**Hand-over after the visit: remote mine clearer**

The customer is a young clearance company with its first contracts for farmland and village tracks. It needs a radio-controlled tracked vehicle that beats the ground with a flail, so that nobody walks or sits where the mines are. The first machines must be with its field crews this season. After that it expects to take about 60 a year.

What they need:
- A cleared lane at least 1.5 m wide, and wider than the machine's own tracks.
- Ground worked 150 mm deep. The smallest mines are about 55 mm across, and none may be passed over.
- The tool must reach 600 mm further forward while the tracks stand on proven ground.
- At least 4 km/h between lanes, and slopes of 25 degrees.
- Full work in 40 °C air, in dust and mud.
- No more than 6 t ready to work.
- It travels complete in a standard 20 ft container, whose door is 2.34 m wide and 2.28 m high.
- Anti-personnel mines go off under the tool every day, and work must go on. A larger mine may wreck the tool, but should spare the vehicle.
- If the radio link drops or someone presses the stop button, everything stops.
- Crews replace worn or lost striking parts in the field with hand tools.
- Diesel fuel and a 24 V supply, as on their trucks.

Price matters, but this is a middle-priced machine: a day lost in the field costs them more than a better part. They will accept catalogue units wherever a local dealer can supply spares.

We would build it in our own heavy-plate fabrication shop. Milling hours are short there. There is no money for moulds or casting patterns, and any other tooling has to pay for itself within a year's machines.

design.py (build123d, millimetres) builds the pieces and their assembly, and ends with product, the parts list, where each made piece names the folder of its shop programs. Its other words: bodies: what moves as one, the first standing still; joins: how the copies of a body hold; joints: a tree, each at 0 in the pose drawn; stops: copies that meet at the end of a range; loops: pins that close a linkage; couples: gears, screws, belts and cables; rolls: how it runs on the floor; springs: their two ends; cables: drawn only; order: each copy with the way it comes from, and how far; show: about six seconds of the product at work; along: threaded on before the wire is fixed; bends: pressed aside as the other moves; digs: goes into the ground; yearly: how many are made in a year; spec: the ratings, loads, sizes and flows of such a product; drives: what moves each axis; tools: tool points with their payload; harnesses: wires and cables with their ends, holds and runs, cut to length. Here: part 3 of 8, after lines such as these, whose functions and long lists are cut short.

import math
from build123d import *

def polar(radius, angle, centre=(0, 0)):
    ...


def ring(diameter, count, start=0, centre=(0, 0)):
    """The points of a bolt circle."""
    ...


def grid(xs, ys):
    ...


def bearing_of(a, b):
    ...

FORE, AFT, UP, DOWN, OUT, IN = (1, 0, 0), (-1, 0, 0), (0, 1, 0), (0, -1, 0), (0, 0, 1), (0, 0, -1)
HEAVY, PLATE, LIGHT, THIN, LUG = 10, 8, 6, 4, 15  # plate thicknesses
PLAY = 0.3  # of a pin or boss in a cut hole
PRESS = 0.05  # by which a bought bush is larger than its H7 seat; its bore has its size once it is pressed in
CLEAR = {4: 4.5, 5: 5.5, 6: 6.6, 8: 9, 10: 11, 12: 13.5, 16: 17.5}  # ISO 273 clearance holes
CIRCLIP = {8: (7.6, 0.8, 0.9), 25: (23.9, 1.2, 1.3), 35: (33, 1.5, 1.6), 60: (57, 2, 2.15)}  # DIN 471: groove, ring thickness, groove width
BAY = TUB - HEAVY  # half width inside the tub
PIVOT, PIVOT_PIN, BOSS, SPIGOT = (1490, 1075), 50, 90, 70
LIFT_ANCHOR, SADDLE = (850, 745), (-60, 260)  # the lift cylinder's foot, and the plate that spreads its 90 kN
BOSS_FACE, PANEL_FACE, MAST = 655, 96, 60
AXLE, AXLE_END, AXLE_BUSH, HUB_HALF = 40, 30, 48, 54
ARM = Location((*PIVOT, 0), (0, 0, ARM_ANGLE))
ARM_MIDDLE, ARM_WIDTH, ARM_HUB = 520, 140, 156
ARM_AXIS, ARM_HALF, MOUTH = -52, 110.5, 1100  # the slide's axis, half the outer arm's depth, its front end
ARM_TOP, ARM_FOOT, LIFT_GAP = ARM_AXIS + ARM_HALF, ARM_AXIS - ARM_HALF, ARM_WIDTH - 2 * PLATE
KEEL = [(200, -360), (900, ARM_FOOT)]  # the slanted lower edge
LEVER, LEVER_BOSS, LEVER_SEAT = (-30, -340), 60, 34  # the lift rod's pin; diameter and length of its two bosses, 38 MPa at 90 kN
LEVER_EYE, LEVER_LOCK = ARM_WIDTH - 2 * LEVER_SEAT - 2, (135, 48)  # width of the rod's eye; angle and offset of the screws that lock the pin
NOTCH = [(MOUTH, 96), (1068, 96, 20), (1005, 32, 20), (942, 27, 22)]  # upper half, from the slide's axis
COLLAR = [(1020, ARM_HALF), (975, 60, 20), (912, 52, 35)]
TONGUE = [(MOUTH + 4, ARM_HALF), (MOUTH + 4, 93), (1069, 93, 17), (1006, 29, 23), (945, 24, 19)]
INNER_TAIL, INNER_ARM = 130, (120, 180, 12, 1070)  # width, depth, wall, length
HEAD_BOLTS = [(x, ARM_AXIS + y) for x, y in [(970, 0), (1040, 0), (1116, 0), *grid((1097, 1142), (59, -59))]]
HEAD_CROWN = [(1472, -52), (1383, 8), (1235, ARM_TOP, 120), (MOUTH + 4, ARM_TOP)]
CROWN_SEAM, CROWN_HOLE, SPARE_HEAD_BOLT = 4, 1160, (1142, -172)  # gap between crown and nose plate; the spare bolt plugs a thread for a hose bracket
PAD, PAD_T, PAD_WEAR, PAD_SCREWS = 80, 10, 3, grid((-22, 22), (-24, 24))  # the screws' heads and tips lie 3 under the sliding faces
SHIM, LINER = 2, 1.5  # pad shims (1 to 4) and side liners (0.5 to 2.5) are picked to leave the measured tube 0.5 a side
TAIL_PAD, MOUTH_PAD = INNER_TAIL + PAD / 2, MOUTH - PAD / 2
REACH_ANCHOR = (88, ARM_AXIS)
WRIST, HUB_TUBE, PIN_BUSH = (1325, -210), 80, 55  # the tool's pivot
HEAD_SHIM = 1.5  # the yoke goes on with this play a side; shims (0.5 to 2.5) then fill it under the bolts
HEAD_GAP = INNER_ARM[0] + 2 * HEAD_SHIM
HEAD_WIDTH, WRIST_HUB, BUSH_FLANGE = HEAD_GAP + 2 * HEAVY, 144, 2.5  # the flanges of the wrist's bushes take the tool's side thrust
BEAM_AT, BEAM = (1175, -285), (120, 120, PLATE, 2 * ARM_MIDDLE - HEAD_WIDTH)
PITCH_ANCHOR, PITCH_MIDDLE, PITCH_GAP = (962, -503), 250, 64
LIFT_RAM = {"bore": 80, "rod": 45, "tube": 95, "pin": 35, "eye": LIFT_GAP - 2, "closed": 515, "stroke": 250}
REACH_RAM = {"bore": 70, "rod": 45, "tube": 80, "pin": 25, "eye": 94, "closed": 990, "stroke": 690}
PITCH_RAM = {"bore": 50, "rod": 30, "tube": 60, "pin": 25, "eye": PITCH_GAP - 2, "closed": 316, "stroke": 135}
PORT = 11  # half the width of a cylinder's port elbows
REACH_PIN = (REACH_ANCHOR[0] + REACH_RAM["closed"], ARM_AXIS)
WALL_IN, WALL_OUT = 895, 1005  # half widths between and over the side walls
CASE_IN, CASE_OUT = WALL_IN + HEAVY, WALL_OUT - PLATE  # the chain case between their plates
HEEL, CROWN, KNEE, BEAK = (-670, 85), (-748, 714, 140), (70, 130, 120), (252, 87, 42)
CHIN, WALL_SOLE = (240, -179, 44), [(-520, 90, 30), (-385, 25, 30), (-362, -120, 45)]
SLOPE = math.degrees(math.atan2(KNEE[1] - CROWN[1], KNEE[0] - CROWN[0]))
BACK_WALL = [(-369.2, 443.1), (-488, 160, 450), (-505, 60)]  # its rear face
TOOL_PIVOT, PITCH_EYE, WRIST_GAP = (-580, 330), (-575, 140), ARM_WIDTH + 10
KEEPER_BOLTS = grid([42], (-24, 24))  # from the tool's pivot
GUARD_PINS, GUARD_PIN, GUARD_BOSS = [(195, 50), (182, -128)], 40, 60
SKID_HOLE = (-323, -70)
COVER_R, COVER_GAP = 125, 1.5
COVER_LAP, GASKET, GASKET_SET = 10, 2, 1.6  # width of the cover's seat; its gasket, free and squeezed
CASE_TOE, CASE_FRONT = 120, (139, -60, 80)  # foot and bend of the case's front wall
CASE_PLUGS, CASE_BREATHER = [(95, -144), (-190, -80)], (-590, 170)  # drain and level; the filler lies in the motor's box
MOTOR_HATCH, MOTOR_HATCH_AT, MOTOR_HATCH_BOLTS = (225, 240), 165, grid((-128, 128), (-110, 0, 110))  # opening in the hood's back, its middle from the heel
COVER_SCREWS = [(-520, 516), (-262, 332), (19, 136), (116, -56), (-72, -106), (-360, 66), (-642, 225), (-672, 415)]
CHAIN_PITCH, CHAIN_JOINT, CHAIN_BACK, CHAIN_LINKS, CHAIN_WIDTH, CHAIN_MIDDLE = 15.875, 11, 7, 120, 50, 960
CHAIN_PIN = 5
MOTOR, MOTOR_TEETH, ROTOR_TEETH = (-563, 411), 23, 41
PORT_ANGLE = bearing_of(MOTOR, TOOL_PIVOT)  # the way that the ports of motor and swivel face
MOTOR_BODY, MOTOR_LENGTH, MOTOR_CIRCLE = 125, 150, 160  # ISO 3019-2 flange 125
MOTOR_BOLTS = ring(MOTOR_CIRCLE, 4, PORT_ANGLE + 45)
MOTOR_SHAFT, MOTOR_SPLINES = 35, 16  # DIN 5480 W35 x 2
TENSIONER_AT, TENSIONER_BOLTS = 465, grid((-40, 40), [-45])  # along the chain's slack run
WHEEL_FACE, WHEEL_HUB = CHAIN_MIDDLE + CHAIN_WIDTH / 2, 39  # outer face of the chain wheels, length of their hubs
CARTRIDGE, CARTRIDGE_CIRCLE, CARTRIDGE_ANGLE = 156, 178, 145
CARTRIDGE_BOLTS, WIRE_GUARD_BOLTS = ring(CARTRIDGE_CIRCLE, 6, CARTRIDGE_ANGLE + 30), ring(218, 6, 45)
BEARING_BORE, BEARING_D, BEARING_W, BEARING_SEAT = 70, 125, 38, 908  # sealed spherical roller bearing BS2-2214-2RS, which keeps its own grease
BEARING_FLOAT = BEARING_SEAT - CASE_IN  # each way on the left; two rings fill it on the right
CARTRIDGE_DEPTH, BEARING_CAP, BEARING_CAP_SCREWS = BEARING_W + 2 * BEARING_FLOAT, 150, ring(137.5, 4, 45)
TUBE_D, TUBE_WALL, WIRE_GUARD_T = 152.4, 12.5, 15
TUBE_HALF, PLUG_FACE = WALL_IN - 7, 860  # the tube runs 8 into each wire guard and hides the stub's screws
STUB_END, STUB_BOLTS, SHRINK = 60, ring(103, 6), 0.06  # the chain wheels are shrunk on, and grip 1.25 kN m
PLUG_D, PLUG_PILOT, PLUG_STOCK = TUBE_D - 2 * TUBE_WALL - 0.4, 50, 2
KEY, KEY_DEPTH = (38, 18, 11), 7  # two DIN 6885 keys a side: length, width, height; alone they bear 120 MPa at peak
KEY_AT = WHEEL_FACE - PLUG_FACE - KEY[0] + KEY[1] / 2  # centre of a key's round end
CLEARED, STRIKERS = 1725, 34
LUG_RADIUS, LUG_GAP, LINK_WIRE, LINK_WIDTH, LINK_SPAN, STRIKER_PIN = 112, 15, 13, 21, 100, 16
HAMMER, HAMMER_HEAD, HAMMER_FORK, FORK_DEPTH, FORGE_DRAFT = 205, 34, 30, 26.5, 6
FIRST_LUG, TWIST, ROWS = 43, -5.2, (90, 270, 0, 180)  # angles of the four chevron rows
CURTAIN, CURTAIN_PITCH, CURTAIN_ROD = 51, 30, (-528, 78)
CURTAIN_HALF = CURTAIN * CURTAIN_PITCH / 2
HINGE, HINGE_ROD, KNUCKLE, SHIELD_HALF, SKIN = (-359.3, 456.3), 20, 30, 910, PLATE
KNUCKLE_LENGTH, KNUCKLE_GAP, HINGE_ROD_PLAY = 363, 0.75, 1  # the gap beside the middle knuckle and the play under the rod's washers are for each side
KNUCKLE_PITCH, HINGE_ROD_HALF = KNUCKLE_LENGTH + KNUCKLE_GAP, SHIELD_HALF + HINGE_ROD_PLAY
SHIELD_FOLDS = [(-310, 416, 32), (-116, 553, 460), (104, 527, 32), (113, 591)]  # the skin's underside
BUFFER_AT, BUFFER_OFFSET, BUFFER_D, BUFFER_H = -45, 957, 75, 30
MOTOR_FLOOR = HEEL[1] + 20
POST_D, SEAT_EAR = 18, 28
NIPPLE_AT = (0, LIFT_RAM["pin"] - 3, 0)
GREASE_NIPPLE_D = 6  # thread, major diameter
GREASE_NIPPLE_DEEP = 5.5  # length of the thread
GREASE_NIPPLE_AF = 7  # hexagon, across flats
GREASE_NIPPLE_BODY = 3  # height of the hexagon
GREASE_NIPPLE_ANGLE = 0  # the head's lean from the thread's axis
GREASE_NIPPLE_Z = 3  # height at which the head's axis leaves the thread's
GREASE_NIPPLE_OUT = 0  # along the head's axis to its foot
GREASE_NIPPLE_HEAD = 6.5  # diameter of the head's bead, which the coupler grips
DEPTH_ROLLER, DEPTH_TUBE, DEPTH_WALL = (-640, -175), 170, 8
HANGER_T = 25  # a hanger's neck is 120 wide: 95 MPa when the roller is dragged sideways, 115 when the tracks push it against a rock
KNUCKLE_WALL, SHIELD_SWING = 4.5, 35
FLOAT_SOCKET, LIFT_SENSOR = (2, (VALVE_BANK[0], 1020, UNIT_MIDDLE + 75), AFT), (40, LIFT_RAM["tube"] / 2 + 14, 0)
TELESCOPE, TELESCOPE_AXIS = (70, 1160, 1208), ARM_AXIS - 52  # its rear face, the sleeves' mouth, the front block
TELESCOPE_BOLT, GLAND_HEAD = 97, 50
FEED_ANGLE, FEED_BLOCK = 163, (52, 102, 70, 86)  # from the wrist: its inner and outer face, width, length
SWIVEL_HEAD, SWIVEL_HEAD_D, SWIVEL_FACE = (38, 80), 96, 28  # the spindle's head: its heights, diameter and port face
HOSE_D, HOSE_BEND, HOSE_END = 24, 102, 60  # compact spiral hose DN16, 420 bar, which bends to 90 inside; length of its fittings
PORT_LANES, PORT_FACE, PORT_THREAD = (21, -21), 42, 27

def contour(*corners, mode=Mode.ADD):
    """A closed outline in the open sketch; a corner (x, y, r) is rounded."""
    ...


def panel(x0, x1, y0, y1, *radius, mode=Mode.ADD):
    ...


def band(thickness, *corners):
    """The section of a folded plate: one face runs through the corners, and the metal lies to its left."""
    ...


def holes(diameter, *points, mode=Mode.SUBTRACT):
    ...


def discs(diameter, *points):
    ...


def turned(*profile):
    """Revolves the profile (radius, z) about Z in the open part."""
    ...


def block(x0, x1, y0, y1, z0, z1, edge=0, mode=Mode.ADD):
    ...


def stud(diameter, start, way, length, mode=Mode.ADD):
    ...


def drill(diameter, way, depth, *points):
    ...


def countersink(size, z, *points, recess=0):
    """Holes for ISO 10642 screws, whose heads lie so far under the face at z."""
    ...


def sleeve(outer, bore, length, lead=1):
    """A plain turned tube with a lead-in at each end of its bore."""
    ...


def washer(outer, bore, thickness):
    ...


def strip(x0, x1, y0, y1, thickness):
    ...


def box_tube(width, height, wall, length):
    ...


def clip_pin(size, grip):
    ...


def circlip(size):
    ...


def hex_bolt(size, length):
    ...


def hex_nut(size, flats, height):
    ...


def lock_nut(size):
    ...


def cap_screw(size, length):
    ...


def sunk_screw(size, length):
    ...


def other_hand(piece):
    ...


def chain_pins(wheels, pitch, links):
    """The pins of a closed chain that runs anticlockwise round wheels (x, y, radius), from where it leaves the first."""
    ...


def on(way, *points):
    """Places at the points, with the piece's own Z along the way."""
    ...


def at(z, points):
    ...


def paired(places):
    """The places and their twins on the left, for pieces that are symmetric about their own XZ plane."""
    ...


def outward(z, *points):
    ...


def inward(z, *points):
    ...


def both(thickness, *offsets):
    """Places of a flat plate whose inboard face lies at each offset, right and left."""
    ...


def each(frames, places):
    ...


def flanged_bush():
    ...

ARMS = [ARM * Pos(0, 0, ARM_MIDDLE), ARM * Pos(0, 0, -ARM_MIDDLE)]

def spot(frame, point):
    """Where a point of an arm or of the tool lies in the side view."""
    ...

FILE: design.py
def above(corners):
    return [(x, ARM_AXIS + y, *radius) for x, y, *radius in corners]


def below(corners):
    return [(x, ARM_AXIS - y, *radius) for x, y, *radius in corners]


def make_arm_side():
    with BuildPart() as part:
        with BuildSketch():
            contour((-54, ARM_TOP, 54), (-85, -394, 48), (*KEEL[0], 200), (*KEEL[1], 200), (MOUTH, ARM_FOOT), *below(NOTCH), *above(NOTCH[::-1]),
                    (MOUTH, ARM_TOP))
            holes(HUB_TUBE + PLAY, (0, 0))
            holes(LEVER_BOSS + PLAY, LEVER)
            holes(REACH_RAM["pin"] + PLAY, REACH_ANCHOR)
            holes(CLEAR[10], (TELESCOPE_BOLT, TELESCOPE_AXIS))
        extrude(amount=PLATE)
    return part.part


def make_root_doubler():
    with BuildPart() as part:
        with BuildSketch():
            contour((-54, ARM_TOP, 54), (-77, -280, 20), (248, -280), (690, ARM_TOP - 14), (690, ARM_TOP))
            holes(HUB_TUBE + PLAY, (0, 0))
            holes(48, REACH_ANCHOR)
            holes(32, (TELESCOPE_BOLT, TELESCOPE_AXIS))
        extrude(amount=PLATE)
    return part.part


def arm_chord(rear, width, sunk=False):
    screws = [(MOUTH_PAD + x, y) for x, y in PAD_SCREWS]
    with BuildPart() as part:
        with BuildSketch():
            panel(rear, MOUTH, -width / 2, width / 2)
            holes(CLEAR[8], *screws)
        extrude(amount=PLATE)
        if sunk:
            countersink(8, PLATE, *screws)
    return part.part


def over_and_under(distance, x=0):
    return [*on(UP, (x, ARM_AXIS + distance, 0)), *on(DOWN, (x, ARM_AXIS - distance, 0))]


def make_arm_top():
    return arm_chord(0, LIFT_GAP)


def make_arm_bottom():
    return arm_chord(INNER_TAIL - 10, LIFT_GAP)


def make_arm_keel():
    return strip(20, math.dist(*KEEL) - 24, -LIFT_GAP / 2, LIFT_GAP / 2, LIGHT)


def make_collar_strap():
    return arm_chord(COLLAR[0][0], ARM_WIDTH + 2 * PLATE, sunk=True)


def make_collar():
    with BuildPart() as part:
        with BuildSketch():
            contour(*above(COLLAR), *below(COLLAR[::-1]), (MOUTH, ARM_FOOT), *below(NOTCH), *above(NOTCH[::-1]), (MOUTH, ARM_TOP))
        extrude(amount=PLATE)
    return part.part


def make_arm_hub():
    return sleeve(HUB_TUBE, PIN_BUSH, ARM_HUB)


def make_arm_bush():
    return washer(PIN_BUSH + PRESS, PIVOT_PIN, 40)


def make_arm_pin():
    radius, length = PIVOT_PIN / 2 - 0.04, BOSS_FACE - BAY
    with BuildPart() as part:
        turned((0, -length), (radius - 2, -length), (radius, 4 - length), (radius, 0), (32, 0), (32, 6), (28, 10), (0, 10))
        drill(16, OUT, 36, (0, 0, -length))
        drill(10, IN, 20, (0, 0, 10))
    return part.part


def make_pin_plug():
    return hex_bolt(10, 12)


def make_pin_washer():
    return washer(62, CLEAR[16], PLATE)


def make_pin_bolt():
    return hex_bolt(16, 35)


def make_inner_arm():
    width, depth, wall, _ = INNER_ARM
    with BuildPart() as part:  # drawn along Z from its tail
        add(box_tube(*INNER_ARM))
        drill(12, FORE, width, *[(-width / 2, y - ARM_AXIS, x - INNER_TAIL) for x, y in HEAD_BOLTS])
        drill(REACH_RAM["pin"], FORE, width, (-width / 2, 0, REACH_PIN[0] - INNER_TAIL))
        drill(8, UP, depth, *[(z, -depth / 2, TAIL_PAD - INNER_TAIL + x) for x, z in PAD_SCREWS])
    return part.part


def slide_pad(width, sunk):
    with BuildPart() as part:
        with BuildSketch():
            RectangleRounded(PAD, width, 5)
            holes(8, *PAD_SCREWS)
        extrude(amount=PAD_T)
        if sunk:
            countersink(8, PAD_T, *PAD_SCREWS, recess=PAD_WEAR)
    return part.part


TAIL_PADS = each(ARMS, over_and_under(INNER_ARM[1] / 2 + SHIM, TAIL_PAD))
MOUTH_PADS = each(ARMS, over_and_under(ARM_HALF - PLATE - SHIM - PAD_T, MOUTH_PAD))


def make_tail_pad():
    return slide_pad(LIFT_GAP - 2, sunk=True)


def make_mouth_pad():
    return slide_pad(INNER_ARM[0] - 2, sunk=False)


def make_tail_pad_screw():
    return sunk_screw(8, 20)


def make_mouth_pad_screw():
    return sunk_screw(8, 25)


def make_tail_shim():
    with BuildPart() as part:
        with BuildSketch():
            RectangleRounded(PAD, INNER_ARM[0] - 10, 5)
            holes(CLEAR[8], *PAD_SCREWS)
        extrude(amount=SHIM)
    return part.part


def make_mouth_shim():
    return make_tail_shim()


def make_side_liner():
    half = [(820, 64, 5), (1030, 64, 3), (1002, 36, 10), (935, 32, 20)]
    with BuildPart() as part:  # lies round the notch, inside the outer arm's mouth
        with BuildSketch():
            contour(*above(half), *below(half[::-1]))
        extrude(amount=LINER)
    return part.part


FEED = Location(WRIST, FEED_ANGLE)


def make_head_cheek():
    inner, outer, width, _ = FEED_BLOCK
    with BuildPart() as part:
        with BuildSketch():
            contour(*HEAD_CROWN[:-1], *above(TONGUE), *below(TONGUE[:0:-1]), (MOUTH + 4, -360, 10), (1260, -360, 40), (1385, -250, 70))
            holes(CLEAR[12], *HEAD_BOLTS)
            holes(12, SPARE_HEAD_BOLT)
            holes(HUB_TUBE + PLAY, WRIST)
            with Locations(FEED * Pos((inner + outer) / 2, 0)):
                RectangleRounded(outer - inner + 3, width + 3, 3, mode=Mode.SUBTRACT)
        extrude(amount=HEAVY)
    return part.part


CROWN_PLUG = Location(Plane(Vector(HEAD_CROWN[0]) * 0.6 + Vector(HEAD_CROWN[1]) * 0.4, z_dir=(*polar(1, bearing_of(*HEAD_CROWN[:2]) - 90), 0)))


def make_head_crown():
    with BuildPart() as part:
        with BuildSketch():
            band(HEAVY, *HEAD_CROWN[1:])
        extrude(amount=HEAD_GAP / 2, both=True)
        drill(12, DOWN, HEAVY, (CROWN_HOLE, ARM_TOP, 0))
    return part.part


def make_head_nose():
    tip, knee = HEAD_CROWN[:2]
    with BuildPart() as part:
        with BuildSketch():
            band(HEAVY, tip, polar(CROWN_SEAM, bearing_of(knee, tip), knee))
        extrude(amount=HEAD_GAP / 2, both=True)
        with Locations(CROWN_PLUG):
            Hole(CLEAR[16] / 2, HEAVY + 1)
    return part.part


def make_crown_bolt():
    return hex_bolt(16, 25)


def make_crown_nut():
    return hex_nut(16, 24, 13)


def make_wrist_hub():
    return sleeve(HUB_TUBE, PIN_BUSH, WRIST_HUB)


def make_wrist_bush():
    bore, seat = PIVOT_PIN / 2, (PIN_BUSH + PRESS) / 2
    with BuildPart() as part:
        turned((bore, -40), (seat, -40), (seat, 0), (35, 0), (35, BUSH_FLANGE), (bore, BUSH_FLANGE))
    return part.part


def cheek_shim(rear, front, half):
    with BuildPart() as part:
        with BuildSketch():
            panel(rear, front, ARM_AXIS - half, ARM_AXIS + half, 10)
            holes(CLEAR[12], *[(x, y) for x, y in HEAD_BOLTS if rear < x < front])
        extrude(amount=HEAD_SHIM)
    return part.part


def make_head_shim():
    return cheek_shim(1060, 1165, 72)


def make_tongue_shim():
    return cheek_shim(952, 1058, 19)


def make_head_bolt():
    return hex_bolt(12, 25)


def make_cross_beam():
    return box_tube(*BEAM)


def make_pitch_lug():
    (x, y), rear, foot = PITCH_ANCHOR, BEAM_AT[0] - BEAM[0] / 2, BEAM_AT[1] - BEAM[1] / 2
    with BuildPart() as part:
        with BuildSketch():
            contour((rear, foot + 95), (rear - 20, foot + 95), (x - 42, y + 4, 30), (x - 4, y - 45, 30), (rear + 100, foot - 20),
                    (rear + 100, foot), (rear, foot, 2 * PLATE))
            holes(PITCH_RAM["pin"] + PLAY, PITCH_ANCHOR)
        extrude(amount=LUG)
    return part.part


PITCH_LUGS = both(LUG, PITCH_MIDDLE - PITCH_GAP / 2 - LUG, PITCH_MIDDLE + PITCH_GAP / 2)


def ram_ports(tube, pin, closed, **_):
    return [(pin + 32, tube / 2 + 14), (closed - pin - 57, tube / 2 + 14)]


def ram_barrel(bore, rod, tube, pin, eye, closed, stroke):
    """A welded cylinder with cross tubes, drawn from its rear pin along X."""
    base, front = pin + 20, closed - pin - 12
    with BuildPart() as part:
        stud(tube, (pin - 6, 0, 0), FORE, front - pin + 6)
        Cylinder(pin - 3, eye)
        for x, y in ram_ports(tube, pin, closed):
            block(x - PORT, x + PORT, 0, y + 10, -PORT, PORT)
        drill(bore, FORE, stroke + 0.7 * bore, (base, 0, 0))
        drill(rod + 0.1, FORE, closed, (base, 0, 0))
        Cylinder(pin / 2 + 0.1, eye, mode=Mode.SUBTRACT)
    return part.part


def ram_rod(bore, rod, tube, pin, eye, closed, stroke):
    """Piston and rod, drawn from the rod's pin."""
    tail = pin + 20 - closed
    with BuildPart() as part:
        stud(bore - 0.1, (tail, 0, 0), FORE, 0.7 * bore)
        stud(rod, (tail, 0, 0), FORE, -tail)
        Cylinder(max(pin - 3, rod / 2 + 2), eye)
        Cylinder(pin / 2 + 0.1, eye, mode=Mode.SUBTRACT)
    return part.part


def ram_places(anchor, eye, offset):
    """The places of both barrels, and those of both rods."""
    return [[Location((*end, z), (0, 0, bearing_of(anchor, eye))) for z in (offset, -offset)] for end in (anchor, eye)]


TOOL = Pos(Vector(spot(ARM, WRIST)) - Vector(TOOL_PIVOT))
LIFT_BARRELS, LIFT_RODS = ram_places(LIFT_ANCHOR, spot(ARM, LEVER), ARM_MIDDLE)
REACH_BARRELS, REACH_RODS = ram_places(spot(ARM, REACH_ANCHOR), spot(ARM, REACH_PIN), ARM_MIDDLE)
PITCH_BARRELS, PITCH_RODS = ram_places(spot(ARM, PITCH_ANCHOR), spot(TOOL, PITCH_EYE), PITCH_MIDDLE)


def make_lift_barrel():
    with BuildPart() as part:
        add(ram_barrel(**LIFT_RAM))
        stud(12, LIFT_SENSOR, DOWN, 16)  # the stroke transducer's M12 socket
    return part.part


def make_lift_rod():
    with BuildPart() as part:
        add(ram_rod(**{**LIFT_RAM, "eye": LEVER_EYE}))
        drill(GREASE_NIPPLE_D, DOWN, NIPPLE_AT[1], NIPPLE_AT)
    return part.part


def make_reach_barrel():
    return ram_barrel(**REACH_RAM)


def make_reach_rod():
    return ram_rod(**REACH_RAM)


def make_pitch_barrel():
    return ram_barrel(**PITCH_RAM)


def make_pitch_rod():
    return ram_rod(**PITCH_RAM)

def make_lift_anchor_pin():
    return clip_pin(LIFT_RAM["pin"], LIFT_GAP + 2 * LUG)


def make_lift_anchor_clip():
    return circlip(LIFT_RAM["pin"])


def lever_pin_blank():
    return clip_pin(LIFT_RAM["pin"], ARM_WIDTH)


def make_lever_pin():
    with BuildPart() as part:
        add(lever_pin_blank())
        drill(CLEAR[8], AFT, LIFT_RAM["pin"], *[(LIFT_RAM["pin"] / 2, 0, side * LEVER_LOCK[1]) for side in (1, -1)])
    return part.part


LEVER_PINS = each(ARMS, [Location(LEVER, LEVER_LOCK[0])])
LEVER_THREAD = (LEVER_BOSS / 2, 0, LEVER_LOCK[1] + LEVER_SEAT - ARM_WIDTH / 2)


def lever_boss_blank():
    return sleeve(LEVER_BOSS, LIFT_RAM["pin"] + PLAY, LEVER_SEAT)


def make_lever_boss():
    with BuildPart() as part:
        add(lever_boss_blank())
        drill(8, AFT, LEVER_BOSS / 2, LEVER_THREAD)
    return part.part


def make_lever_screw():
    return hex_bolt(8, 25)


def make_lever_clip():
    return circlip(LIFT_RAM["pin"])


def make_reach_anchor_pin():
    return clip_pin(REACH_RAM["pin"], ARM_WIDTH)


def make_reach_clip():
    return circlip(REACH_RAM["pin"])


def make_reach_rod_pin():
    with BuildPart() as part:  # shut in between the head's cheeks
        Cylinder(REACH_RAM["pin"] / 2 - 0.1, INNER_ARM[0] - 0.5)
        chamfer(part.edges().filter_by(GeomType.CIRCLE), 1)
    return part.part


def make_pitch_anchor_pin():
    return clip_pin(PITCH_RAM["pin"], PITCH_GAP + 2 * LUG)


def make_pitch_anchor_clip():
    return circlip(PITCH_RAM["pin"])


def make_pitch_rod_pin():
    return make_pitch_anchor_pin()


def make_pitch_rod_clip():
    return circlip(PITCH_RAM["pin"])


# Flail
def along_x(a, b, x):
    """The point of the line from a to b that has this x."""
    return x, a[1] + (b[1] - a[1]) * (x - a[0]) / (b[0] - a[0])


def on_back_wall(y):
    a, b = BACK_WALL[:2] if y > BACK_WALL[1][1] else BACK_WALL[1:]
    return along_x(a[1::-1], b[1::-1], y)[::-1]


def bend_centre(before, corner, after):
    back, forth = [(Vector(point[:2]) - Vector(corner[:2])).normalized() for point in (before, after)]
    return tuple(Vector(corner[:2]) + (back + forth) * (corner[2] / abs(back.cross(forth).Z)))[:2]


def tool(places):
    return each([TOOL], places)


def wall_outline():
    contour(HEEL, CROWN, KNEE, BEAK, (208, -38, 120), CHIN, *WALL_SOLE[::-1])
    holes(GUARD_PIN + PLAY, *GUARD_PINS, SKID_HOLE)


def cover_outline(gap=0, ears=True):
    with BuildSketch(mode=Mode.PRIVATE) as shape:
        contour((-652 - gap, 228 - gap, 25), (-697 - gap, 643 + 2 * gap, 105 + gap), polar(COVER_R + gap, 54), polar(COVER_R + gap, 241))
        Circle(COVER_R + gap)
        if ears:
            discs(38 + 2 * gap, *COVER_SCREWS)
    return shape.sketch


def cover_opening():
    """What the cover's seat and its gasket leave open."""
    with BuildSketch(mode=Mode.PRIVATE) as shape:
        add(cover_outline(-COVER_LAP, ears=False))
        holes(SEAT_EAR, *COVER_SCREWS)
        discs(CLEAR[8], *COVER_SCREWS)
    return shape.sketch


def make_cover_seat():
    front = CASE_FRONT[0] + PLATE
    with BuildSketch() as case:
        contour(HEEL, CROWN, KNEE, along_x(KNEE, BEAK, front), (front, *CASE_FRONT[1:]), along_x(WALL_SOLE[-1], CHIN, CASE_TOE + PLATE - 2),
                *WALL_SOLE[::-1])
        offset(amount=-PLATE - PLAY)
    with BuildPart() as part:  # welded all round behind the outer wall's opening
        with BuildSketch():
            add(cover_outline(COVER_LAP))
            add(case.sketch, mode=Mode.INTERSECT)
            add(cover_opening(), mode=Mode.SUBTRACT)
        extrude(amount=LIGHT, dir=OUT)
    return part.part


def make_cover_gasket():
    with BuildPart() as part:
        with BuildSketch():
            add(cover_outline())
            add(cover_opening(), mode=Mode.SUBTRACT)
        extrude(amount=GASKET, dir=OUT)
    return part.part


def make_case_plug():
    return make_drain_plug()


def make_case_breather():
    with BuildPart() as part:
        add(make_drain_plug())
        stud(16, (0, 0, 0), OUT, 16)
    return part.part


def make_outer_wall():
    with BuildPart() as part:
        with BuildSketch():
            wall_outline()
            add(cover_outline(COVER_GAP), mode=Mode.SUBTRACT)
        extrude(amount=PLATE)
    return part.part


def make_inner_wall():
    with BuildPart() as part:
        with BuildSketch():
            wall_outline()
            holes(CARTRIDGE + PLAY, (0, 0))
            holes(CLEAR[10], *CARTRIDGE_BOLTS, *WIRE_GUARD_BOLTS)
            holes(8, *[spot(SLACK_RUN, bolt) for bolt in TENSIONER_BOLTS])
            holes(12, *CASE_PLUGS, CASE_BREATHER)
            with Locations(MOTOR):
                holes(MOTOR_BODY + PLAY, (0, 0))
                holes(CLEAR[12], *MOTOR_BOLTS)
        extrude(amount=HEAVY)
    return part.part


def folded_strip(thickness, width, *corners):
    with BuildPart() as part:
        with BuildSketch():
            band(thickness, *corners)
        extrude(amount=width)
    return part.part


def make_upper_rim():
    return folded_strip(PLATE, CASE_OUT - CASE_IN, along_x(KNEE, BEAK, 228), KNEE, CROWN, HEEL)


def make_lower_rim():
    return folded_strip(PLATE, CASE_OUT - CASE_IN, along_x(HEEL, WALL_SOLE[0], HEEL[0] + PLATE + 0.1), *WALL_SOLE,
                        along_x(WALL_SOLE[-1], CHIN, CASE_TOE + 2 * PLATE))


def make_front_rim():
    (_, top), (_, foot) = along_x(KNEE, BEAK, CASE_FRONT[0] + PLATE), along_x(WALL_SOLE[-1], CHIN, CASE_TOE)
    return folded_strip(PLATE, CASE_OUT - CASE_IN, (CASE_FRONT[0], top - PLATE - 0.3), CASE_FRONT, (CASE_TOE, foot + PLATE + 0.8))


def make_back_wall():
    return folded_strip(PLATE, 2 * WALL_IN, *BACK_WALL)


HOOD_END = ARM_MIDDLE + WRIST_GAP / 2 + LUG


HOOD_BACK = bearing_of(HEEL, CROWN)
HATCH_SEAT = Location(Plane((*polar(MOTOR_HATCH_AT, HOOD_BACK, HEEL), (WALL_IN - HOOD_END) / 2), x_dir=OUT, z_dir=(*polar(1, HOOD_BACK + 90), 0)))
MOTOR_HOODS = tool(both(WALL_IN - HOOD_END, HOOD_END))


def make_motor_hood():
    with BuildPart() as part:
        add(folded_strip(PLATE, WALL_IN - HOOD_END, along_x(CROWN, KNEE, BACK_WALL[0][0] - 0.3), CROWN, HEEL))
        with BuildSketch(Plane(HATCH_SEAT)):
            RectangleRounded(*MOTOR_HATCH, 12)
            discs(8, *MOTOR_HATCH_BOLTS)
        extrude(amount=-PLATE, mode=Mode.SUBTRACT)
    return part.part


def make_motor_hatch():
    with BuildPart() as part:
        with BuildSketch():
            RectangleRounded(WALL_IN - HOOD_END - 1, MOTOR_HATCH[1] + 50, 6)
            holes(CLEAR[8], *MOTOR_HATCH_BOLTS)
        extrude(amount=PLATE)
    return part.part


def make_motor_hatch_bolt():
    return hex_bolt(8, 16)


def make_motor_floor():
    return strip(HEEL[0] + 5.6, on_back_wall(MOTOR_FLOOR)[0], 0, WALL_IN - HOOD_END, PLATE)


def make_hood_end():
    inner, outer, width, _ = FEED_BLOCK
    with BuildSketch() as slot:  # the feed block swings in it as the tool pitches
        Circle(math.hypot(outer, width / 2) + 1.5)
        holes(2 * inner - 4, (0, 0))
        contour((0, 0), *[polar(2 * outer, FEED_ANGLE + turn) for turn in (-60, 0, 60)], mode=Mode.INTERSECT)
        fillet(slot.vertices(), 6)
    with BuildPart() as part:
        with BuildSketch():
            contour(HEEL, CROWN, BACK_WALL[0], BACK_WALL[1], on_back_wall(MOTOR_FLOOR), (-570, MOTOR_FLOOR), (-600, HEEL[1]))
            holes(PIVOT_PIN + PLAY, TOOL_PIVOT)
            with Locations(TOOL_PIVOT):
                add(slot.sketch, mode=Mode.SUBTRACT)
        extrude(amount=LUG)
    return part.part


def make_pivot_rib():
    x, y = TOOL_PIVOT
    with BuildPart() as part:
        with BuildSketch():
            contour(on_back_wall(y + 55), BACK_WALL[1], on_back_wall(105), (-530, 120), (x - 78, y + 50, 48))
            with Locations(TOOL_PIVOT):
                holes(PIVOT_PIN + PLAY, (0, 0))
                holes(10, *KEEPER_BOLTS)
        extrude(amount=LUG)
    return part.part


RIB_FACE = ARM_MIDDLE - WRIST_GAP / 2 - LUG
WRIST_PINS = tool(inward(RIB_FACE, TOOL_PIVOT))


def make_pitch_rib():
    x, y = PITCH_EYE
    with BuildPart() as part:
        with BuildSketch():
            contour(on_back_wall(410), BACK_WALL[1], on_back_wall(y - 34), (x - 34, y - 34, 30), (x - 34, y + 20, 30), (-490, 270, 60), (-400, 418))
            holes(PITCH_RAM["pin"] + PLAY, PITCH_EYE)
        extrude(amount=LUG)
    return part.part


def make_wrist_pin():
    radius, length = PIVOT_PIN / 2 - 0.04, WRIST_GAP + 2 * LUG + 4
    with BuildPart() as part:
        turned((0, -length), (radius - 2, -length), (radius, 4 - length), (radius, -0.2), (radius - 6, -0.2), (radius - 6, PLATE + 0.2),
               (radius, PLATE + 0.2), (radius, 19), (radius - 1, 20), (0, 20))
    return part.part


def make_pin_keeper():
    with BuildPart() as part:
        with BuildSketch():
            panel(PIVOT_PIN / 2 - 5.5, 60, -42, 42, 4)
            holes(CLEAR[10], *KEEPER_BOLTS)
        extrude(amount=PLATE)
    return part.part


def make_keeper_bolt():
    return hex_bolt(10, 20)


def make_cover_post():
    length = CASE_OUT - CASE_IN - LIGHT
    with BuildPart() as part:
        stud(POST_D, (0, 0, 0), OUT, length)
        drill(8, IN, 22, (0, 0, length))
    return part.part


def make_skid_sleeve():
    return sleeve(GUARD_BOSS, GUARD_PIN + PLAY, CASE_OUT - CASE_IN)


def make_right_chain_cover():
    with BuildPart() as part:
        extrude(cover_outline(), amount=PLATE)
        countersink(8, PLATE, *COVER_SCREWS)
    return part.part


def make_left_chain_cover():
    return other_hand(make_right_chain_cover())


def make_cover_screw():
    return sunk_screw(8, 30)


# Rotor and its drive


def make_rotor_tube():
    return washer(TUBE_D, TUBE_D - 2 * TUBE_WALL, 2 * TUBE_HALF)


def plug_blank(stock):
    """With so much stock on its face and in its bore. The bevel takes the weld."""
    radius, bore = PLUG_D / 2, PLUG_PILOT / 2 - stock
    with BuildPart() as part:
        turned((bore, -30), (radius - 2, -30), (radius, -28), (radius, -8), (radius - 4 - stock / 2, stock), (bore, stock))
    return part.part


def make_rotor_plug():
    with BuildPart() as part:
        add(plug_blank(0))
        drill(12, IN, 30, *at(0, STUB_BOLTS))
    return part.part


ROTOR_ENDS = tool(outward(PLUG_FACE, (0, 0)))


def stub_blank():
    seat, clip, (groove, _, width) = BEARING_SEAT - PLUG_FACE, WHEEL_FACE - PLUG_FACE + 0.5, CIRCLIP[STUB_END]
    journal, radius = (BEARING_BORE + 0.03) / 2, (STUB_END + SHRINK) / 2  # n6 in the bearing, s6 in the sprocket
    with BuildPart() as part:
        turned((0, -8), (24, -8), (24.97, -7), (24.97, 0), (61.5, 0), (61.5, 14), (40, 14), (40, seat - 1), (39, seat), (journal, seat),
               (journal, seat + BEARING_W - 1), (journal - 1, seat + BEARING_W), (radius, seat + BEARING_W), (radius, clip), (groove / 2, clip),
               (groove / 2, clip + width), (radius, clip + width), (radius, clip + 6), (radius - 1, clip + 7), (0, clip + 7))
        drill(CLEAR[12], OUT, 14, *at(0, STUB_BOLTS))
    return part.part


def make_stub_shaft():
    with BuildPart() as part:
        add(stub_blank())
        with Locations(*KEY_PLACES):
            add(parallel_key(2 * KEY[0]), mode=Mode.SUBTRACT)  # the keyways run out through the end
    return part.part


def parallel_key(length):
    """Drawn from the centre of its one round end."""
    _, width, height = KEY
    with BuildPart() as part:
        with BuildSketch():
            Circle(width / 2)
            panel(0, length - width / 2, -width / 2, width / 2)
        extrude(amount=height)
    return part.part


def make_rotor_key():
    return parallel_key(KEY[0])


KEY_PLACES = [Location(Plane((side * (STUB_END / 2 - KEY_DEPTH), 0, KEY_AT), x_dir=OUT, z_dir=(side, 0, 0))) for side in (1, -1)]


def make_stub_screw():
    return cap_screw(12, 35)


def make_bearing_cartridge():
    bore, outer = BEARING_D / 2 + 0.02, BEARING_CAP / 2  # G7, so that the outer ring can slide
    with BuildPart() as part:
        turned((51, -HEAVY), (CARTRIDGE / 2 - 1, -HEAVY), (CARTRIDGE / 2, 1 - HEAVY), (CARTRIDGE / 2, 0), (100, 0), (100, 14), (outer, 14),
               (outer, CARTRIDGE_DEPTH), (bore + 1, CARTRIDGE_DEPTH), (bore, CARTRIDGE_DEPTH - 1), (bore, 0), (50, 0), (50, 1 - HEAVY))
        drill(CLEAR[10], OUT, 14, *at(0, ring(CARTRIDGE_CIRCLE, 6, 30)))
        drill(5, IN, 14, *at(CARTRIDGE_DEPTH, BEARING_CAP_SCREWS))
    return part.part


def make_bearing_cap():
    with BuildPart() as part:
        with BuildSketch():
            Circle(BEARING_CAP / 2)
            holes(BEARING_D - 15, (0, 0))
            holes(CLEAR[5], *BEARING_CAP_SCREWS)
        extrude(amount=THIN)
    return part.part


def make_grease_nipple_nipple():
    lean = math.radians(GREASE_NIPPLE_ANGLE)
    along = (math.sin(lean), 0, math.cos(lean))
    with BuildPart() as nipple:
        Cylinder(GREASE_NIPPLE_D / 2, GREASE_NIPPLE_DEEP, align=(Align.CENTER, Align.CENTER, Align.MAX))
        chamfer(nipple.edges().group_by(Axis.Z)[0], 0.6)
        with BuildSketch():
            RegularPolygon(GREASE_NIPPLE_AF / 2, 6, major_radius=False, rotation=30)  # a flat faces +x
        extrude(amount=GREASE_NIPPLE_BODY)
        with BuildSketch(Plane(origin=(0, 0, GREASE_NIPPLE_Z), x_dir=(along[2], 0, -along[0]), z_dir=(0, -1, 0))):  # half the head
            f = GREASE_NIPPLE_OUT
            Polygon((0, 0), (3, 0), (3, f), (2.45, f + 1.4), (2.45, f + 2.8), (GREASE_NIPPLE_HEAD / 2, f + 3.8),
                    (GREASE_NIPPLE_HEAD / 2, f + 4.9), (1.6, f + 7.5), (0, f + 7.5), align=None)
        revolve(axis=Axis((0, 0, GREASE_NIPPLE_Z), along))
        with Locations(Plane(origin=(0, 0, GREASE_NIPPLE_Z), x_dir=(along[2], 0, -along[0]), z_dir=along).offset(GREASE_NIPPLE_OUT + 7.5)):
            Cylinder(1, 1, mode=Mode.SUBTRACT)
            with Locations((0, 0, -0.9)):
                Sphere(0.9)  # the ball that closes it
        with Locations((0, 0, -GREASE_NIPPLE_DEEP)):
            Cylinder(1.25, GREASE_NIPPLE_DEEP + GREASE_NIPPLE_Z, align=(Align.CENTER, Align.CENTER, Align.MIN), mode=Mode.SUBTRACT)
    return nipple.part


def clocked(z, angle):
    """Both ends of the rotor's axis, facing outward, with X at the same angle in the side view."""
    return tool(paired([Location((0, 0, z), (0, 0, angle))]))


CARTRIDGES = clocked(CASE_IN, CARTRIDGE_ANGLE)


def make_bearing_cap_screw():
    return cap_screw(5, 12)


def make_locating_ring():
    return washer(BEARING_D - 0.1, 114, BEARING_FLOAT)


def make_grease_nipple():
    return make_grease_nipple_nipple()


def make_cartridge_bolt():
    return hex_bolt(10, 35)


def make_rotor_seal():
    return washer(100.3, 80, 10)


def bearing_ring(face, way):
    """One ring of the rotor bearing, up to the barrel-shaped path of its rollers."""
    race = 54 + 0.03 * way
    with BuildPart() as part:
        turned((face, 0), (race - 2, 0), (race, BEARING_W / 2), (race - 2, BEARING_W), (face, BEARING_W))
        if way < 0:
            for z in (0, BEARING_W - 2):
                with BuildSketch(Plane.XY.offset(z)):
                    Circle(race)
                    holes(86, (0, 0))
                extrude(amount=2, mode=Mode.SUBTRACT)
    return part.part


def make_bearing_outer_ring():
    return bearing_ring(BEARING_D / 2, 1)


def make_bearing_inner_ring():
    return bearing_ring(BEARING_BORE / 2, -1)


def make_wire_guard():
    with BuildPart() as part:
        with BuildSketch():
            Circle(131)
            holes(TUBE_D + 4, (0, 0))
            holes(10, *WIRE_GUARD_BOLTS, *CARTRIDGE_BOLTS)
        extrude(amount=WIRE_GUARD_T)
    return part.part


def make_wire_guard_bolt():
    return cap_screw(10, 25)


FEED_FOOT = ARM_MIDDLE + INNER_ARM[0] / 2
SWIVEL_PORTS = [(SWIVEL_FACE, y, sum(SWIVEL_HEAD) / 2) for y in PORT_LANES]
MOTOR_PORTS = [(PORT_FACE, y, FEED_FOOT + z + 2 * HOSE_BEND - CASE_IN) for _, y, z in SWIVEL_PORTS]
MOTORS = tool(paired([Location((*MOTOR, CASE_IN), (0, 0, PORT_ANGLE))]))


def make_rotor_motor():
    with BuildPart() as part:
        turned((0, -MOTOR_LENGTH), (44, -MOTOR_LENGTH), (50, 6 - MOTOR_LENGTH), (50, -120), (MOTOR_BODY / 2, -90), (MOTOR_BODY / 2, 0), (0, 0))
        block(PORT_FACE, MOTOR_BODY, -MOTOR_BODY, MOTOR_BODY, -MOTOR_LENGTH, -34, mode=Mode.SUBTRACT)
        drill(PORT_THREAD, AFT, 16, *MOTOR_PORTS)
        with BuildSketch():
            RectangleRounded(146, 146, 18)
            holes(CLEAR[12], *ring(MOTOR_CIRCLE, 4, 45))
        extrude(amount=20)
        drill(45.1, IN, 100, (0, 0, 20))
    return part.part


def splines(diameter, teeth, start, length, mode=Mode.ADD):
    """A splined shaft along Z in the open part, or the bore for it. The involute flanks are drawn straight"""
    play, step = 0.05 * (mode == Mode.SUBTRACT), 360 / teeth
    tip, root = diameter / 2 + play, diameter / 2 - diameter / (teeth + 1) + play
    with BuildSketch(Plane.XY.offset(start), mode=Mode.PRIVATE) as section:
        Polygon(*[polar(radius, (k + share_of_step) * step) for k in range(teeth)
                  for radius, share_of_step in ((root, -0.35), (tip, -0.15), (tip, 0.15), (root, 0.35))], align=None)
    extrude(section.sketch, amount=length, mode=mode)


def make_motor_shaft():
    shoulder, clip, (groove, _, width) = WHEEL_FACE - CASE_IN - CHAIN_WIDTH, WHEEL_FACE - CASE_IN + 0.5, CIRCLIP[MOTOR_SHAFT]
    with BuildPart() as part:
        stud(45, (0, 0, shoulder), IN, shoulder + 79.9)
        splines(MOTOR_SHAFT, MOTOR_SPLINES, shoulder, clip + 6 - shoulder)
        with Locations((0, 0, clip)):
            add(washer(2 * MOTOR_SHAFT, groove, width), mode=Mode.SUBTRACT)
    return part.part


def make_motor_bolt():
    return hex_bolt(12, 45)


def make_motor_nut():
    return hex_nut(12, 19, 10)


def pitch_radius(teeth):
    return CHAIN_PITCH / 2 / math.sin(math.pi / teeth)


DRIVE_PINS = chain_pins([(*MOTOR, pitch_radius(MOTOR_TEETH)), (0, 0, pitch_radius(ROTOR_TEETH))], CHAIN_PITCH, CHAIN_LINKS)


def chain_wheel(teeth, phase):
    """The toothed blank of a wheel for the inverted-tooth chain, drawn from its outer face."""
    radius, apex = pitch_radius(teeth), (-CHAIN_JOINT - 0.3, 0)
    with BuildSketch() as gap:
        contour((*apex, 1.2), polar(CHAIN_PITCH, -30, apex), polar(CHAIN_PITCH, 30, apex))
    with BuildPart() as part:
        with BuildSketch():
            Circle(radius - 0.5)
            with PolarLocations(radius, teeth, phase):
                add(gap.sketch, mode=Mode.SUBTRACT)
        extrude(amount=-CHAIN_WIDTH)
    return part.part


def make_right_rotor_wheel():
    blank, keyway = chain_wheel(ROTOR_TEETH, bearing_of((0, 0), max(DRIVE_PINS))), STUB_END / 2 + 4.4
    with BuildPart() as part:
        add(blank)
        drill(BEARING_CAP + 14, OUT, 29, (0, 0, -CHAIN_WIDTH))  # its rim overhangs the bearing
        stud(STUB_END + 22, (0, 0, 0), IN, WHEEL_HUB)
        drill(STUB_END, IN, WHEEL_HUB, (0, 0, 0))
        block(-keyway, keyway, -KEY[1] / 2 - 0.02, KEY[1] / 2 + 0.02, -WHEEL_HUB, 0, mode=Mode.SUBTRACT)
    return part.part


def make_left_rotor_wheel():
    return other_hand(make_right_rotor_wheel())


def make_right_motor_wheel():
    blank = chain_wheel(MOTOR_TEETH, bearing_of(MOTOR, DRIVE_PINS[0]))
    with BuildPart() as part:
        add(blank)
        splines(MOTOR_SHAFT, MOTOR_SPLINES, -CHAIN_WIDTH, CHAIN_WIDTH, Mode.SUBTRACT)
    return part.part


def make_left_motor_wheel():
    return other_hand(make_right_motor_wheel())


def make_rotor_clip():
    return circlip(STUB_END)


def make_motor_clip():
    return circlip(MOTOR_SHAFT)


def make_drive_chain():
    """Each link's laced plates are drawn as one or two packs, and its guide plate is left out"""
    joints, pack = (-CHAIN_PITCH / 2, CHAIN_PITCH / 2), CHAIN_WIDTH / 4
    with BuildSketch() as plate:
        discs(CHAIN_JOINT, *grid(joints, [0]))
        panel(joints[0] - 2, joints[1] + 2, 1, CHAIN_BACK)
        for x in joints:
            contour((x - 4, -1), (x - 0.5, -8), (x + 0.5, -8), (x + 4, -1))
    with BuildPart() as inner:
        extrude(plate.sketch, amount=pack, both=True)
        with Locations(*grid(joints, [0])):
            Cylinder(CHAIN_PIN / 2, CHAIN_WIDTH + 2)
    with BuildPart() as outer:
        extrude(Pos(0, 0, pack + 0.02) * plate.sketch, amount=pack - 0.02, dir=OUT)
        mirror(about=Plane.XY)
    links = [Location((Vector(a) + Vector(b)) / 2, (0, 0, bearing_of(b, a))) for a, b in zip(DRIVE_PINS, DRIVE_PINS[1:] + DRIVE_PINS[:1])]
    with BuildPart() as part:
        add([place * (inner, outer)[k % 2].part for k, place in enumerate(links)])
    return part.part


def make_chain_tensioner():
    """Its foot reaches under the slack run, and its shoe bears on the chain's back."""
    middle = CHAIN_MIDDLE - CASE_IN
    with BuildPart() as part:
        block(-52, 52, -62, -20, 0, PLATE)
        block(-26, 26, -20, 28, 0, PLATE)
        block(-20, 20, 15, 28, 0, middle + 21)
        with BuildSketch(Plane.XY.offset(middle)):
            contour((24, 18), (-24, 18), (-24, 10), (-8, CHAIN_BACK, 40), (8, CHAIN_BACK, 40), (24, 10))
        extrude(amount=CHAIN_WIDTH / 2, both=True)
        drill(CLEAR[8], OUT, PLATE, *at(0, TENSIONER_BOLTS))
    return part.part


RUN_TILT = math.degrees(math.asin((pitch_radius(ROTOR_TEETH) - pitch_radius(MOTOR_TEETH)) / math.hypot(*MOTOR)))
SLACK_RUN = Rot(0, 0, bearing_of(MOTOR, (0, 0)) + RUN_TILT) * Pos(-TENSIONER_AT, pitch_radius(ROTOR_TEETH))
TENSIONERS = tool([SLACK_RUN * Rot(0, turn, 0) * Pos(0, 0, CASE_IN) for turn in (0, 180)])


def make_tensioner_bolt():
    return hex_bolt(8, 16)


# Strikers: four chevron rows, each striker opposite its twin on the other half
def hanging(point):
    """The direction in which a link or hammer hangs from a point: plumb, or draped over the rotor tube."""
    room = TUBE_D / 2 + 24
    if abs(point[0]) >= room or point[1] <= 0:
        return -90
    return bearing_of(point, (0, 0)) + math.copysign(math.degrees(math.asin(room / math.hypot(*point))), point[0])


def half_pattern():
    """Offset and angle of the right half's strikers. The outermost two are turned out of their rows so that the rotor doesn't rock."""
    offsets = [(k + 0.5) * (CLEARED - HAMMER_HEAD) / (STRIKERS - 1) for k in range(STRIKERS // 2)]
    pattern = [(z, FIRST_LUG + TWIST * k + ROWS[k % 4]) for k, z in enumerate(offsets[:-2])]
    rest = -sum((Vector(polar(z, angle)) for z, angle in pattern), Vector())
    for z, other, way in ((*offsets[-2:], 1), (*offsets[:-3:-1], -1)):
        spread = math.degrees(math.acos((rest.length ** 2 + z ** 2 - other ** 2) / (2 * z * rest.length)))
        pattern.append((z, bearing_of((0, 0), tuple(rest)) + way * spread))
    return pattern


def striker_places():
    lugs, links, hammers = [], [], []
    for z, angle in [(side * z, angle + 90 * (1 - side)) for side, (z, angle) in grid((1, -1), half_pattern())]:
        bolt = polar(LUG_RADIUS, angle)
        eye = polar(LINK_SPAN, hanging(bolt), bolt)
        lugs.append(Location((0, 0, z), (0, 0, angle)))
        links.append(Location((*bolt, z), (0, 0, hanging(bolt))))
        hammers.append(Location((*eye, z), (0, 0, hanging(eye))))
    return tool(lugs), tool(links), tool(hammers)


LUG_PLACES, LINK_PLACES, HAMMER_PLACES = striker_places()
BOLT_PLACES, FORKS = [[place * Rot(0 if place.position.Z > 0 else 180, 0, 0) for place in places]  # the bolts' heads face the rotor's ends
                      for places in (each(LUG_PLACES, [Pos(LUG_RADIUS, 0)]), HAMMER_PLACES)]
END_STRIKERS = (STRIKERS // 2, STRIKERS)  # next to the wire guards: their bolts are turned round, and draw toward the middle
STRIKER_SEATS = [place for n, place in enumerate(BOLT_PLACES, 1) if n not in END_STRIKERS]
END_STRIKER_SEATS = [BOLT_PLACES[n - 1] * Rot(180, 0, 0) for n in END_STRIKERS]


def make_striker_lug():
    with BuildPart() as part:
        with BuildSketch():
            contour((30, -52), (64, -52), (LUG_RADIUS + 52, 0, 24), (64, 52), (30, 52))
            holes(TUBE_D, (0, 0))
            holes(STRIKER_PIN + 0.5, (LUG_RADIUS, 0))
        extrude(amount=HEAVY)
    return part.part


def make_striker_bolt():
    return hex_bolt(STRIKER_PIN, 50)


def make_striker_bush():
    return washer(LINK_WIDTH - 1, STRIKER_PIN + 0.2, LUG_GAP)


def make_striker_nut():
    return hex_nut(STRIKER_PIN, 24, 13)


def make_end_striker_bolt():
    return hex_bolt(STRIKER_PIN, 45)


def make_end_striker_nut():
    return make_hammer_nut()


def chain_link(wire, length, width):
    """A welded link of this inside length and width, along X from the inside of its first end."""
    radius, first, last = (width + wire) / 2, width / 2, length - width / 2
    with BuildPart() as part:
        with BuildLine():
            Line((first, radius), (last, radius))
            ThreePointArc((last, radius), (last + radius, 0), (last, -radius))
            Line((last, -radius), (first, -radius))
            ThreePointArc((first, -radius), (first - radius, 0), (first, radius))
        with BuildSketch(Plane((first, radius, 0), z_dir=FORE)):
            Circle(wire / 2)
        sweep()
    return part.part


def make_striker_link():
    return chain_link(LINK_WIRE, LINK_SPAN + LINK_WIDTH, LINK_WIDTH)


def hammer_forging():
    with BuildPart() as part:
        with BuildSketch():
            panel(20, HAMMER - 30, -19, 19)
        extrude(amount=11, taper=FORGE_DRAFT)
        with BuildSketch():
            contour((-23, -23, 20), (54, -23, 12), (54, 23, 12), (-23, 23, 20))
        extrude(amount=HAMMER_FORK / 2, taper=FORGE_DRAFT)
        with BuildSketch():
            contour((HAMMER - 58, -22, 6), (HAMMER - 22, -48, 6), (HAMMER, -20, 20), (HAMMER, 20, 20), (HAMMER - 22, 48, 6), (HAMMER - 58, 22, 6))
        extrude(amount=HAMMER_HEAD / 2, taper=FORGE_DRAFT)
        fillet([edge for edge in part.faces().filter_by_position(Axis.Z, 10.9, 11.1).filter_by(Plane.XY).edges().filter_by(Axis.Y)], 3)
        mirror(about=Plane.XY)
    return part.part


def make_hammer():
    with BuildPart() as part:
        add(hammer_forging())
        block(-30, FORK_DEPTH, -30, 30, -LUG_GAP / 2, LUG_GAP / 2, mode=Mode.SUBTRACT)
        Cylinder((STRIKER_PIN + 0.5) / 2, HAMMER_HEAD, mode=Mode.SUBTRACT)
    return part.part


def make_hammer_pin():
    return hex_bolt(STRIKER_PIN, 40)


def make_hammer_bush():
    return make_striker_bush()


def make_hammer_nut():
    return hex_nut(STRIKER_PIN, 24, 8)


# Chain curtain
def make_curtain_chain():
    link = chain_link(8, 32, 12).solid()
    return Part([Location((k * 31.98 - 5.05, 0, 0), (90 * (k % 2), 0, 0)) * link for k in range(5)])


def round_bar(diameter, length):
    with BuildPart() as part:
        Cylinder(diameter / 2, length)
    return part.part


def make_curtain_rod():
    return round_bar(10, 2 * CURTAIN_HALF + 30)


def make_curtain_collar():
    with BuildPart() as part:
        add(washer(24, 10, 9))
        block(0, 12, -0.8, 0.8, 0, 9, mode=Mode.SUBTRACT)
    return part.part


def make_curtain_hanger():
    x, y = CURTAIN_ROD
    with BuildPart() as part:
        with BuildSketch():
            contour(on_back_wall(y + 24), on_back_wall(y - 16), (x - 16, y - 16, 10), (x - 16, y + 16, 10))
            holes(10 + PLAY, CURTAIN_ROD)
        extrude(amount=LIGHT / 2, both=True)
    return part.part

# Depth roller
DEPTH_HALF, DEPTH_END, DEPTH_AXIS = RIB_FACE - HANGER_T - 5, RIB_FACE + 14, Location(DEPTH_ROLLER, 90)
AXLE_FLAGS = tool([DEPTH_AXIS * Pos(0, 0, RIB_FACE)])
DEPTH_AXLE = [(AXLE / 2 - 0.5, -DEPTH_END), *grid([AXLE / 2 - 0.04], (3 - DEPTH_END, DEPTH_END - 3)), (AXLE / 2 - 0.5, DEPTH_END)]  # as ground


def make_roller_hanger():
    x, y = DEPTH_ROLLER
    with BuildPart() as part:
        with BuildSketch():
            contour(on_back_wall(275), BACK_WALL[1], on_back_wall(105), (-554, 106, 20), (x + 48, y - 50, 45), (x - 52, y - 50, 40),
                    (-675, 105, 40), (-590, 180, 60), (-560, 275, 20))
            holes(AXLE + PLAY, DEPTH_ROLLER)
            holes(10, *[spot(DEPTH_AXIS, bolt) for bolt in KEEPER_BOLTS])
        extrude(amount=HANGER_T)
    return part.part


def make_depth_axle():
    with BuildPart() as part:
        turned((0, -DEPTH_END), *DEPTH_AXLE, (0, DEPTH_END))
    return part.part


def make_axle_flag():
    with BuildPart() as part:
        with BuildSketch():
            contour((60, 42, 8), (25, 42), (-34, 28, 26), (-34, -28, 26), (25, -42), (60, -42, 8))
            holes(AXLE + PLAY, (0, 0))
            holes(CLEAR[10], *KEEPER_BOLTS)
        extrude(amount=PLATE)
    return part.part


def make_depth_tube():
    return washer(DEPTH_TUBE, DEPTH_TUBE - 2 * DEPTH_WALL, 2 * DEPTH_HALF)


def make_depth_plug():
    return sleeve(DEPTH_TUBE - 2 * DEPTH_WALL - PLAY, AXLE_BUSH, 36)


def make_depth_bush():
    return flanged_bush()


def make_depth_bolt():
    return hex_bolt(10, 25)


# Shield
SKIN_ROOT = polar(SKIN / 2, SLOPE - 90, polar(KNUCKLE / 2, SLOPE, HINGE))
KNUCKLES = tool([Pos(*HINGE, z) for z in (SHIELD_HALF - KNUCKLE_LENGTH, *[k * KNUCKLE_PITCH - KNUCKLE_LENGTH / 2 for k in (1, 0, -1)], -SHIELD_HALF)])


def make_shield_skin():
    with BuildPart() as part:
        add(folded_strip(SKIN, 2 * SHIELD_HALF, SKIN_ROOT, *SHIELD_FOLDS))
        with Locations(*[Location((*SKIN_ROOT, SHIELD_HALF + z), (0, 0, bearing_of(SKIN_ROOT, SHIELD_FOLDS[0])))
                for z in (KNUCKLE_PITCH, -KNUCKLE_PITCH)]):
            Box(4, 2 * SKIN, KNUCKLE_LENGTH + 4, mode=Mode.SUBTRACT)  # clears the wall's knuckles
    return part.part


def make_shield_side():
    valley, crest, lip, _ = SHIELD_FOLDS
    with BuildPart() as part:
        with BuildSketch():
            contour(along_x(valley, crest, valley[0] + 20), crest, along_x(crest, lip, lip[0] - 32),
                    *[polar(4, SLOPE + 90, along_x(CROWN, KNEE, x)) for x in (30, valley[0])])
        extrude(amount=PLATE)
    return part.part


def make_shield_knuckle():
    return washer(KNUCKLE, KNUCKLE - 2 * KNUCKLE_WALL, KNUCKLE_LENGTH)


def make_wall_knuckle():
    return washer(KNUCKLE + 2, KNUCKLE - 2 * KNUCKLE_WALL, KNUCKLE_LENGTH)


def make_hinge_rod():
    with BuildPart() as part:
        Cylinder(HINGE_ROD / 2, 2 * HINGE_ROD_HALF)
        drill(8, IN, 22, (0, 0, HINGE_ROD_HALF))
        drill(8, OUT, 22, (0, 0, -HINGE_ROD_HALF))
    return part.part


def make_hinge_washer():
    return washer(28, 9, 3)


def make_hinge_bolt():
    return hex_bolt(8, 16)

def make_shield_stop():
    """Drawn from the hinge with the shield open, where its sole lies on the motor hood."""
    sole = -(HINGE[1] - along_x(CROWN, KNEE, HINGE[0])[1]) * math.cos(math.radians(SLOPE))
    with BuildPart() as part:
        with BuildSketch():
            contour((0, -8), (-22, -8), (-28, sole), (-45, sole), (-45, 0, 4), (0, 13))
            holes(KNUCKLE, (0, 0))
        extrude(amount=HEAVY)
    return part.part


BUFFERS = tool(paired([Location(Plane((*polar(BUFFER_H, SLOPE + 90, along_x(CROWN, KNEE, BUFFER_AT)), BUFFER_OFFSET), x_dir=OUT,
        z_dir=(*polar(1, SLOPE + 90), 0)))]))


def make_buffer_bracket():
    root, tip = SHIELD_HALF - BUFFER_OFFSET, 40
    with BuildPart() as part:
        with BuildSketch(Plane.YZ.offset(root)):
            band(LIGHT, (-38, 52), (-38, 0, 12), (38, 0, 12), (38, 52))
        extrude(amount=tip - root)
        with BuildSketch(Plane.XZ):
            contour((root + 15, 52), (tip, 16), (tip, 52))
        extrude(amount=38, both=True, mode=Mode.SUBTRACT)
        drill(CLEAR[10], OUT, LIGHT, (0, 0, 0))
    return part.part


def rubber_buffer(diameter, height, thread, length):
    with BuildPart() as part:
        turned((0, -height), (diameter / 2, -height, 5), (diameter / 2, 0), (thread / 2, 0), (thread / 2, length), (0, length))
    return part.part


def make_shield_buffer():
    return rubber_buffer(BUFFER_D, BUFFER_H, 10, 20)


def make_buffer_nut():
    return lock_nut(10)
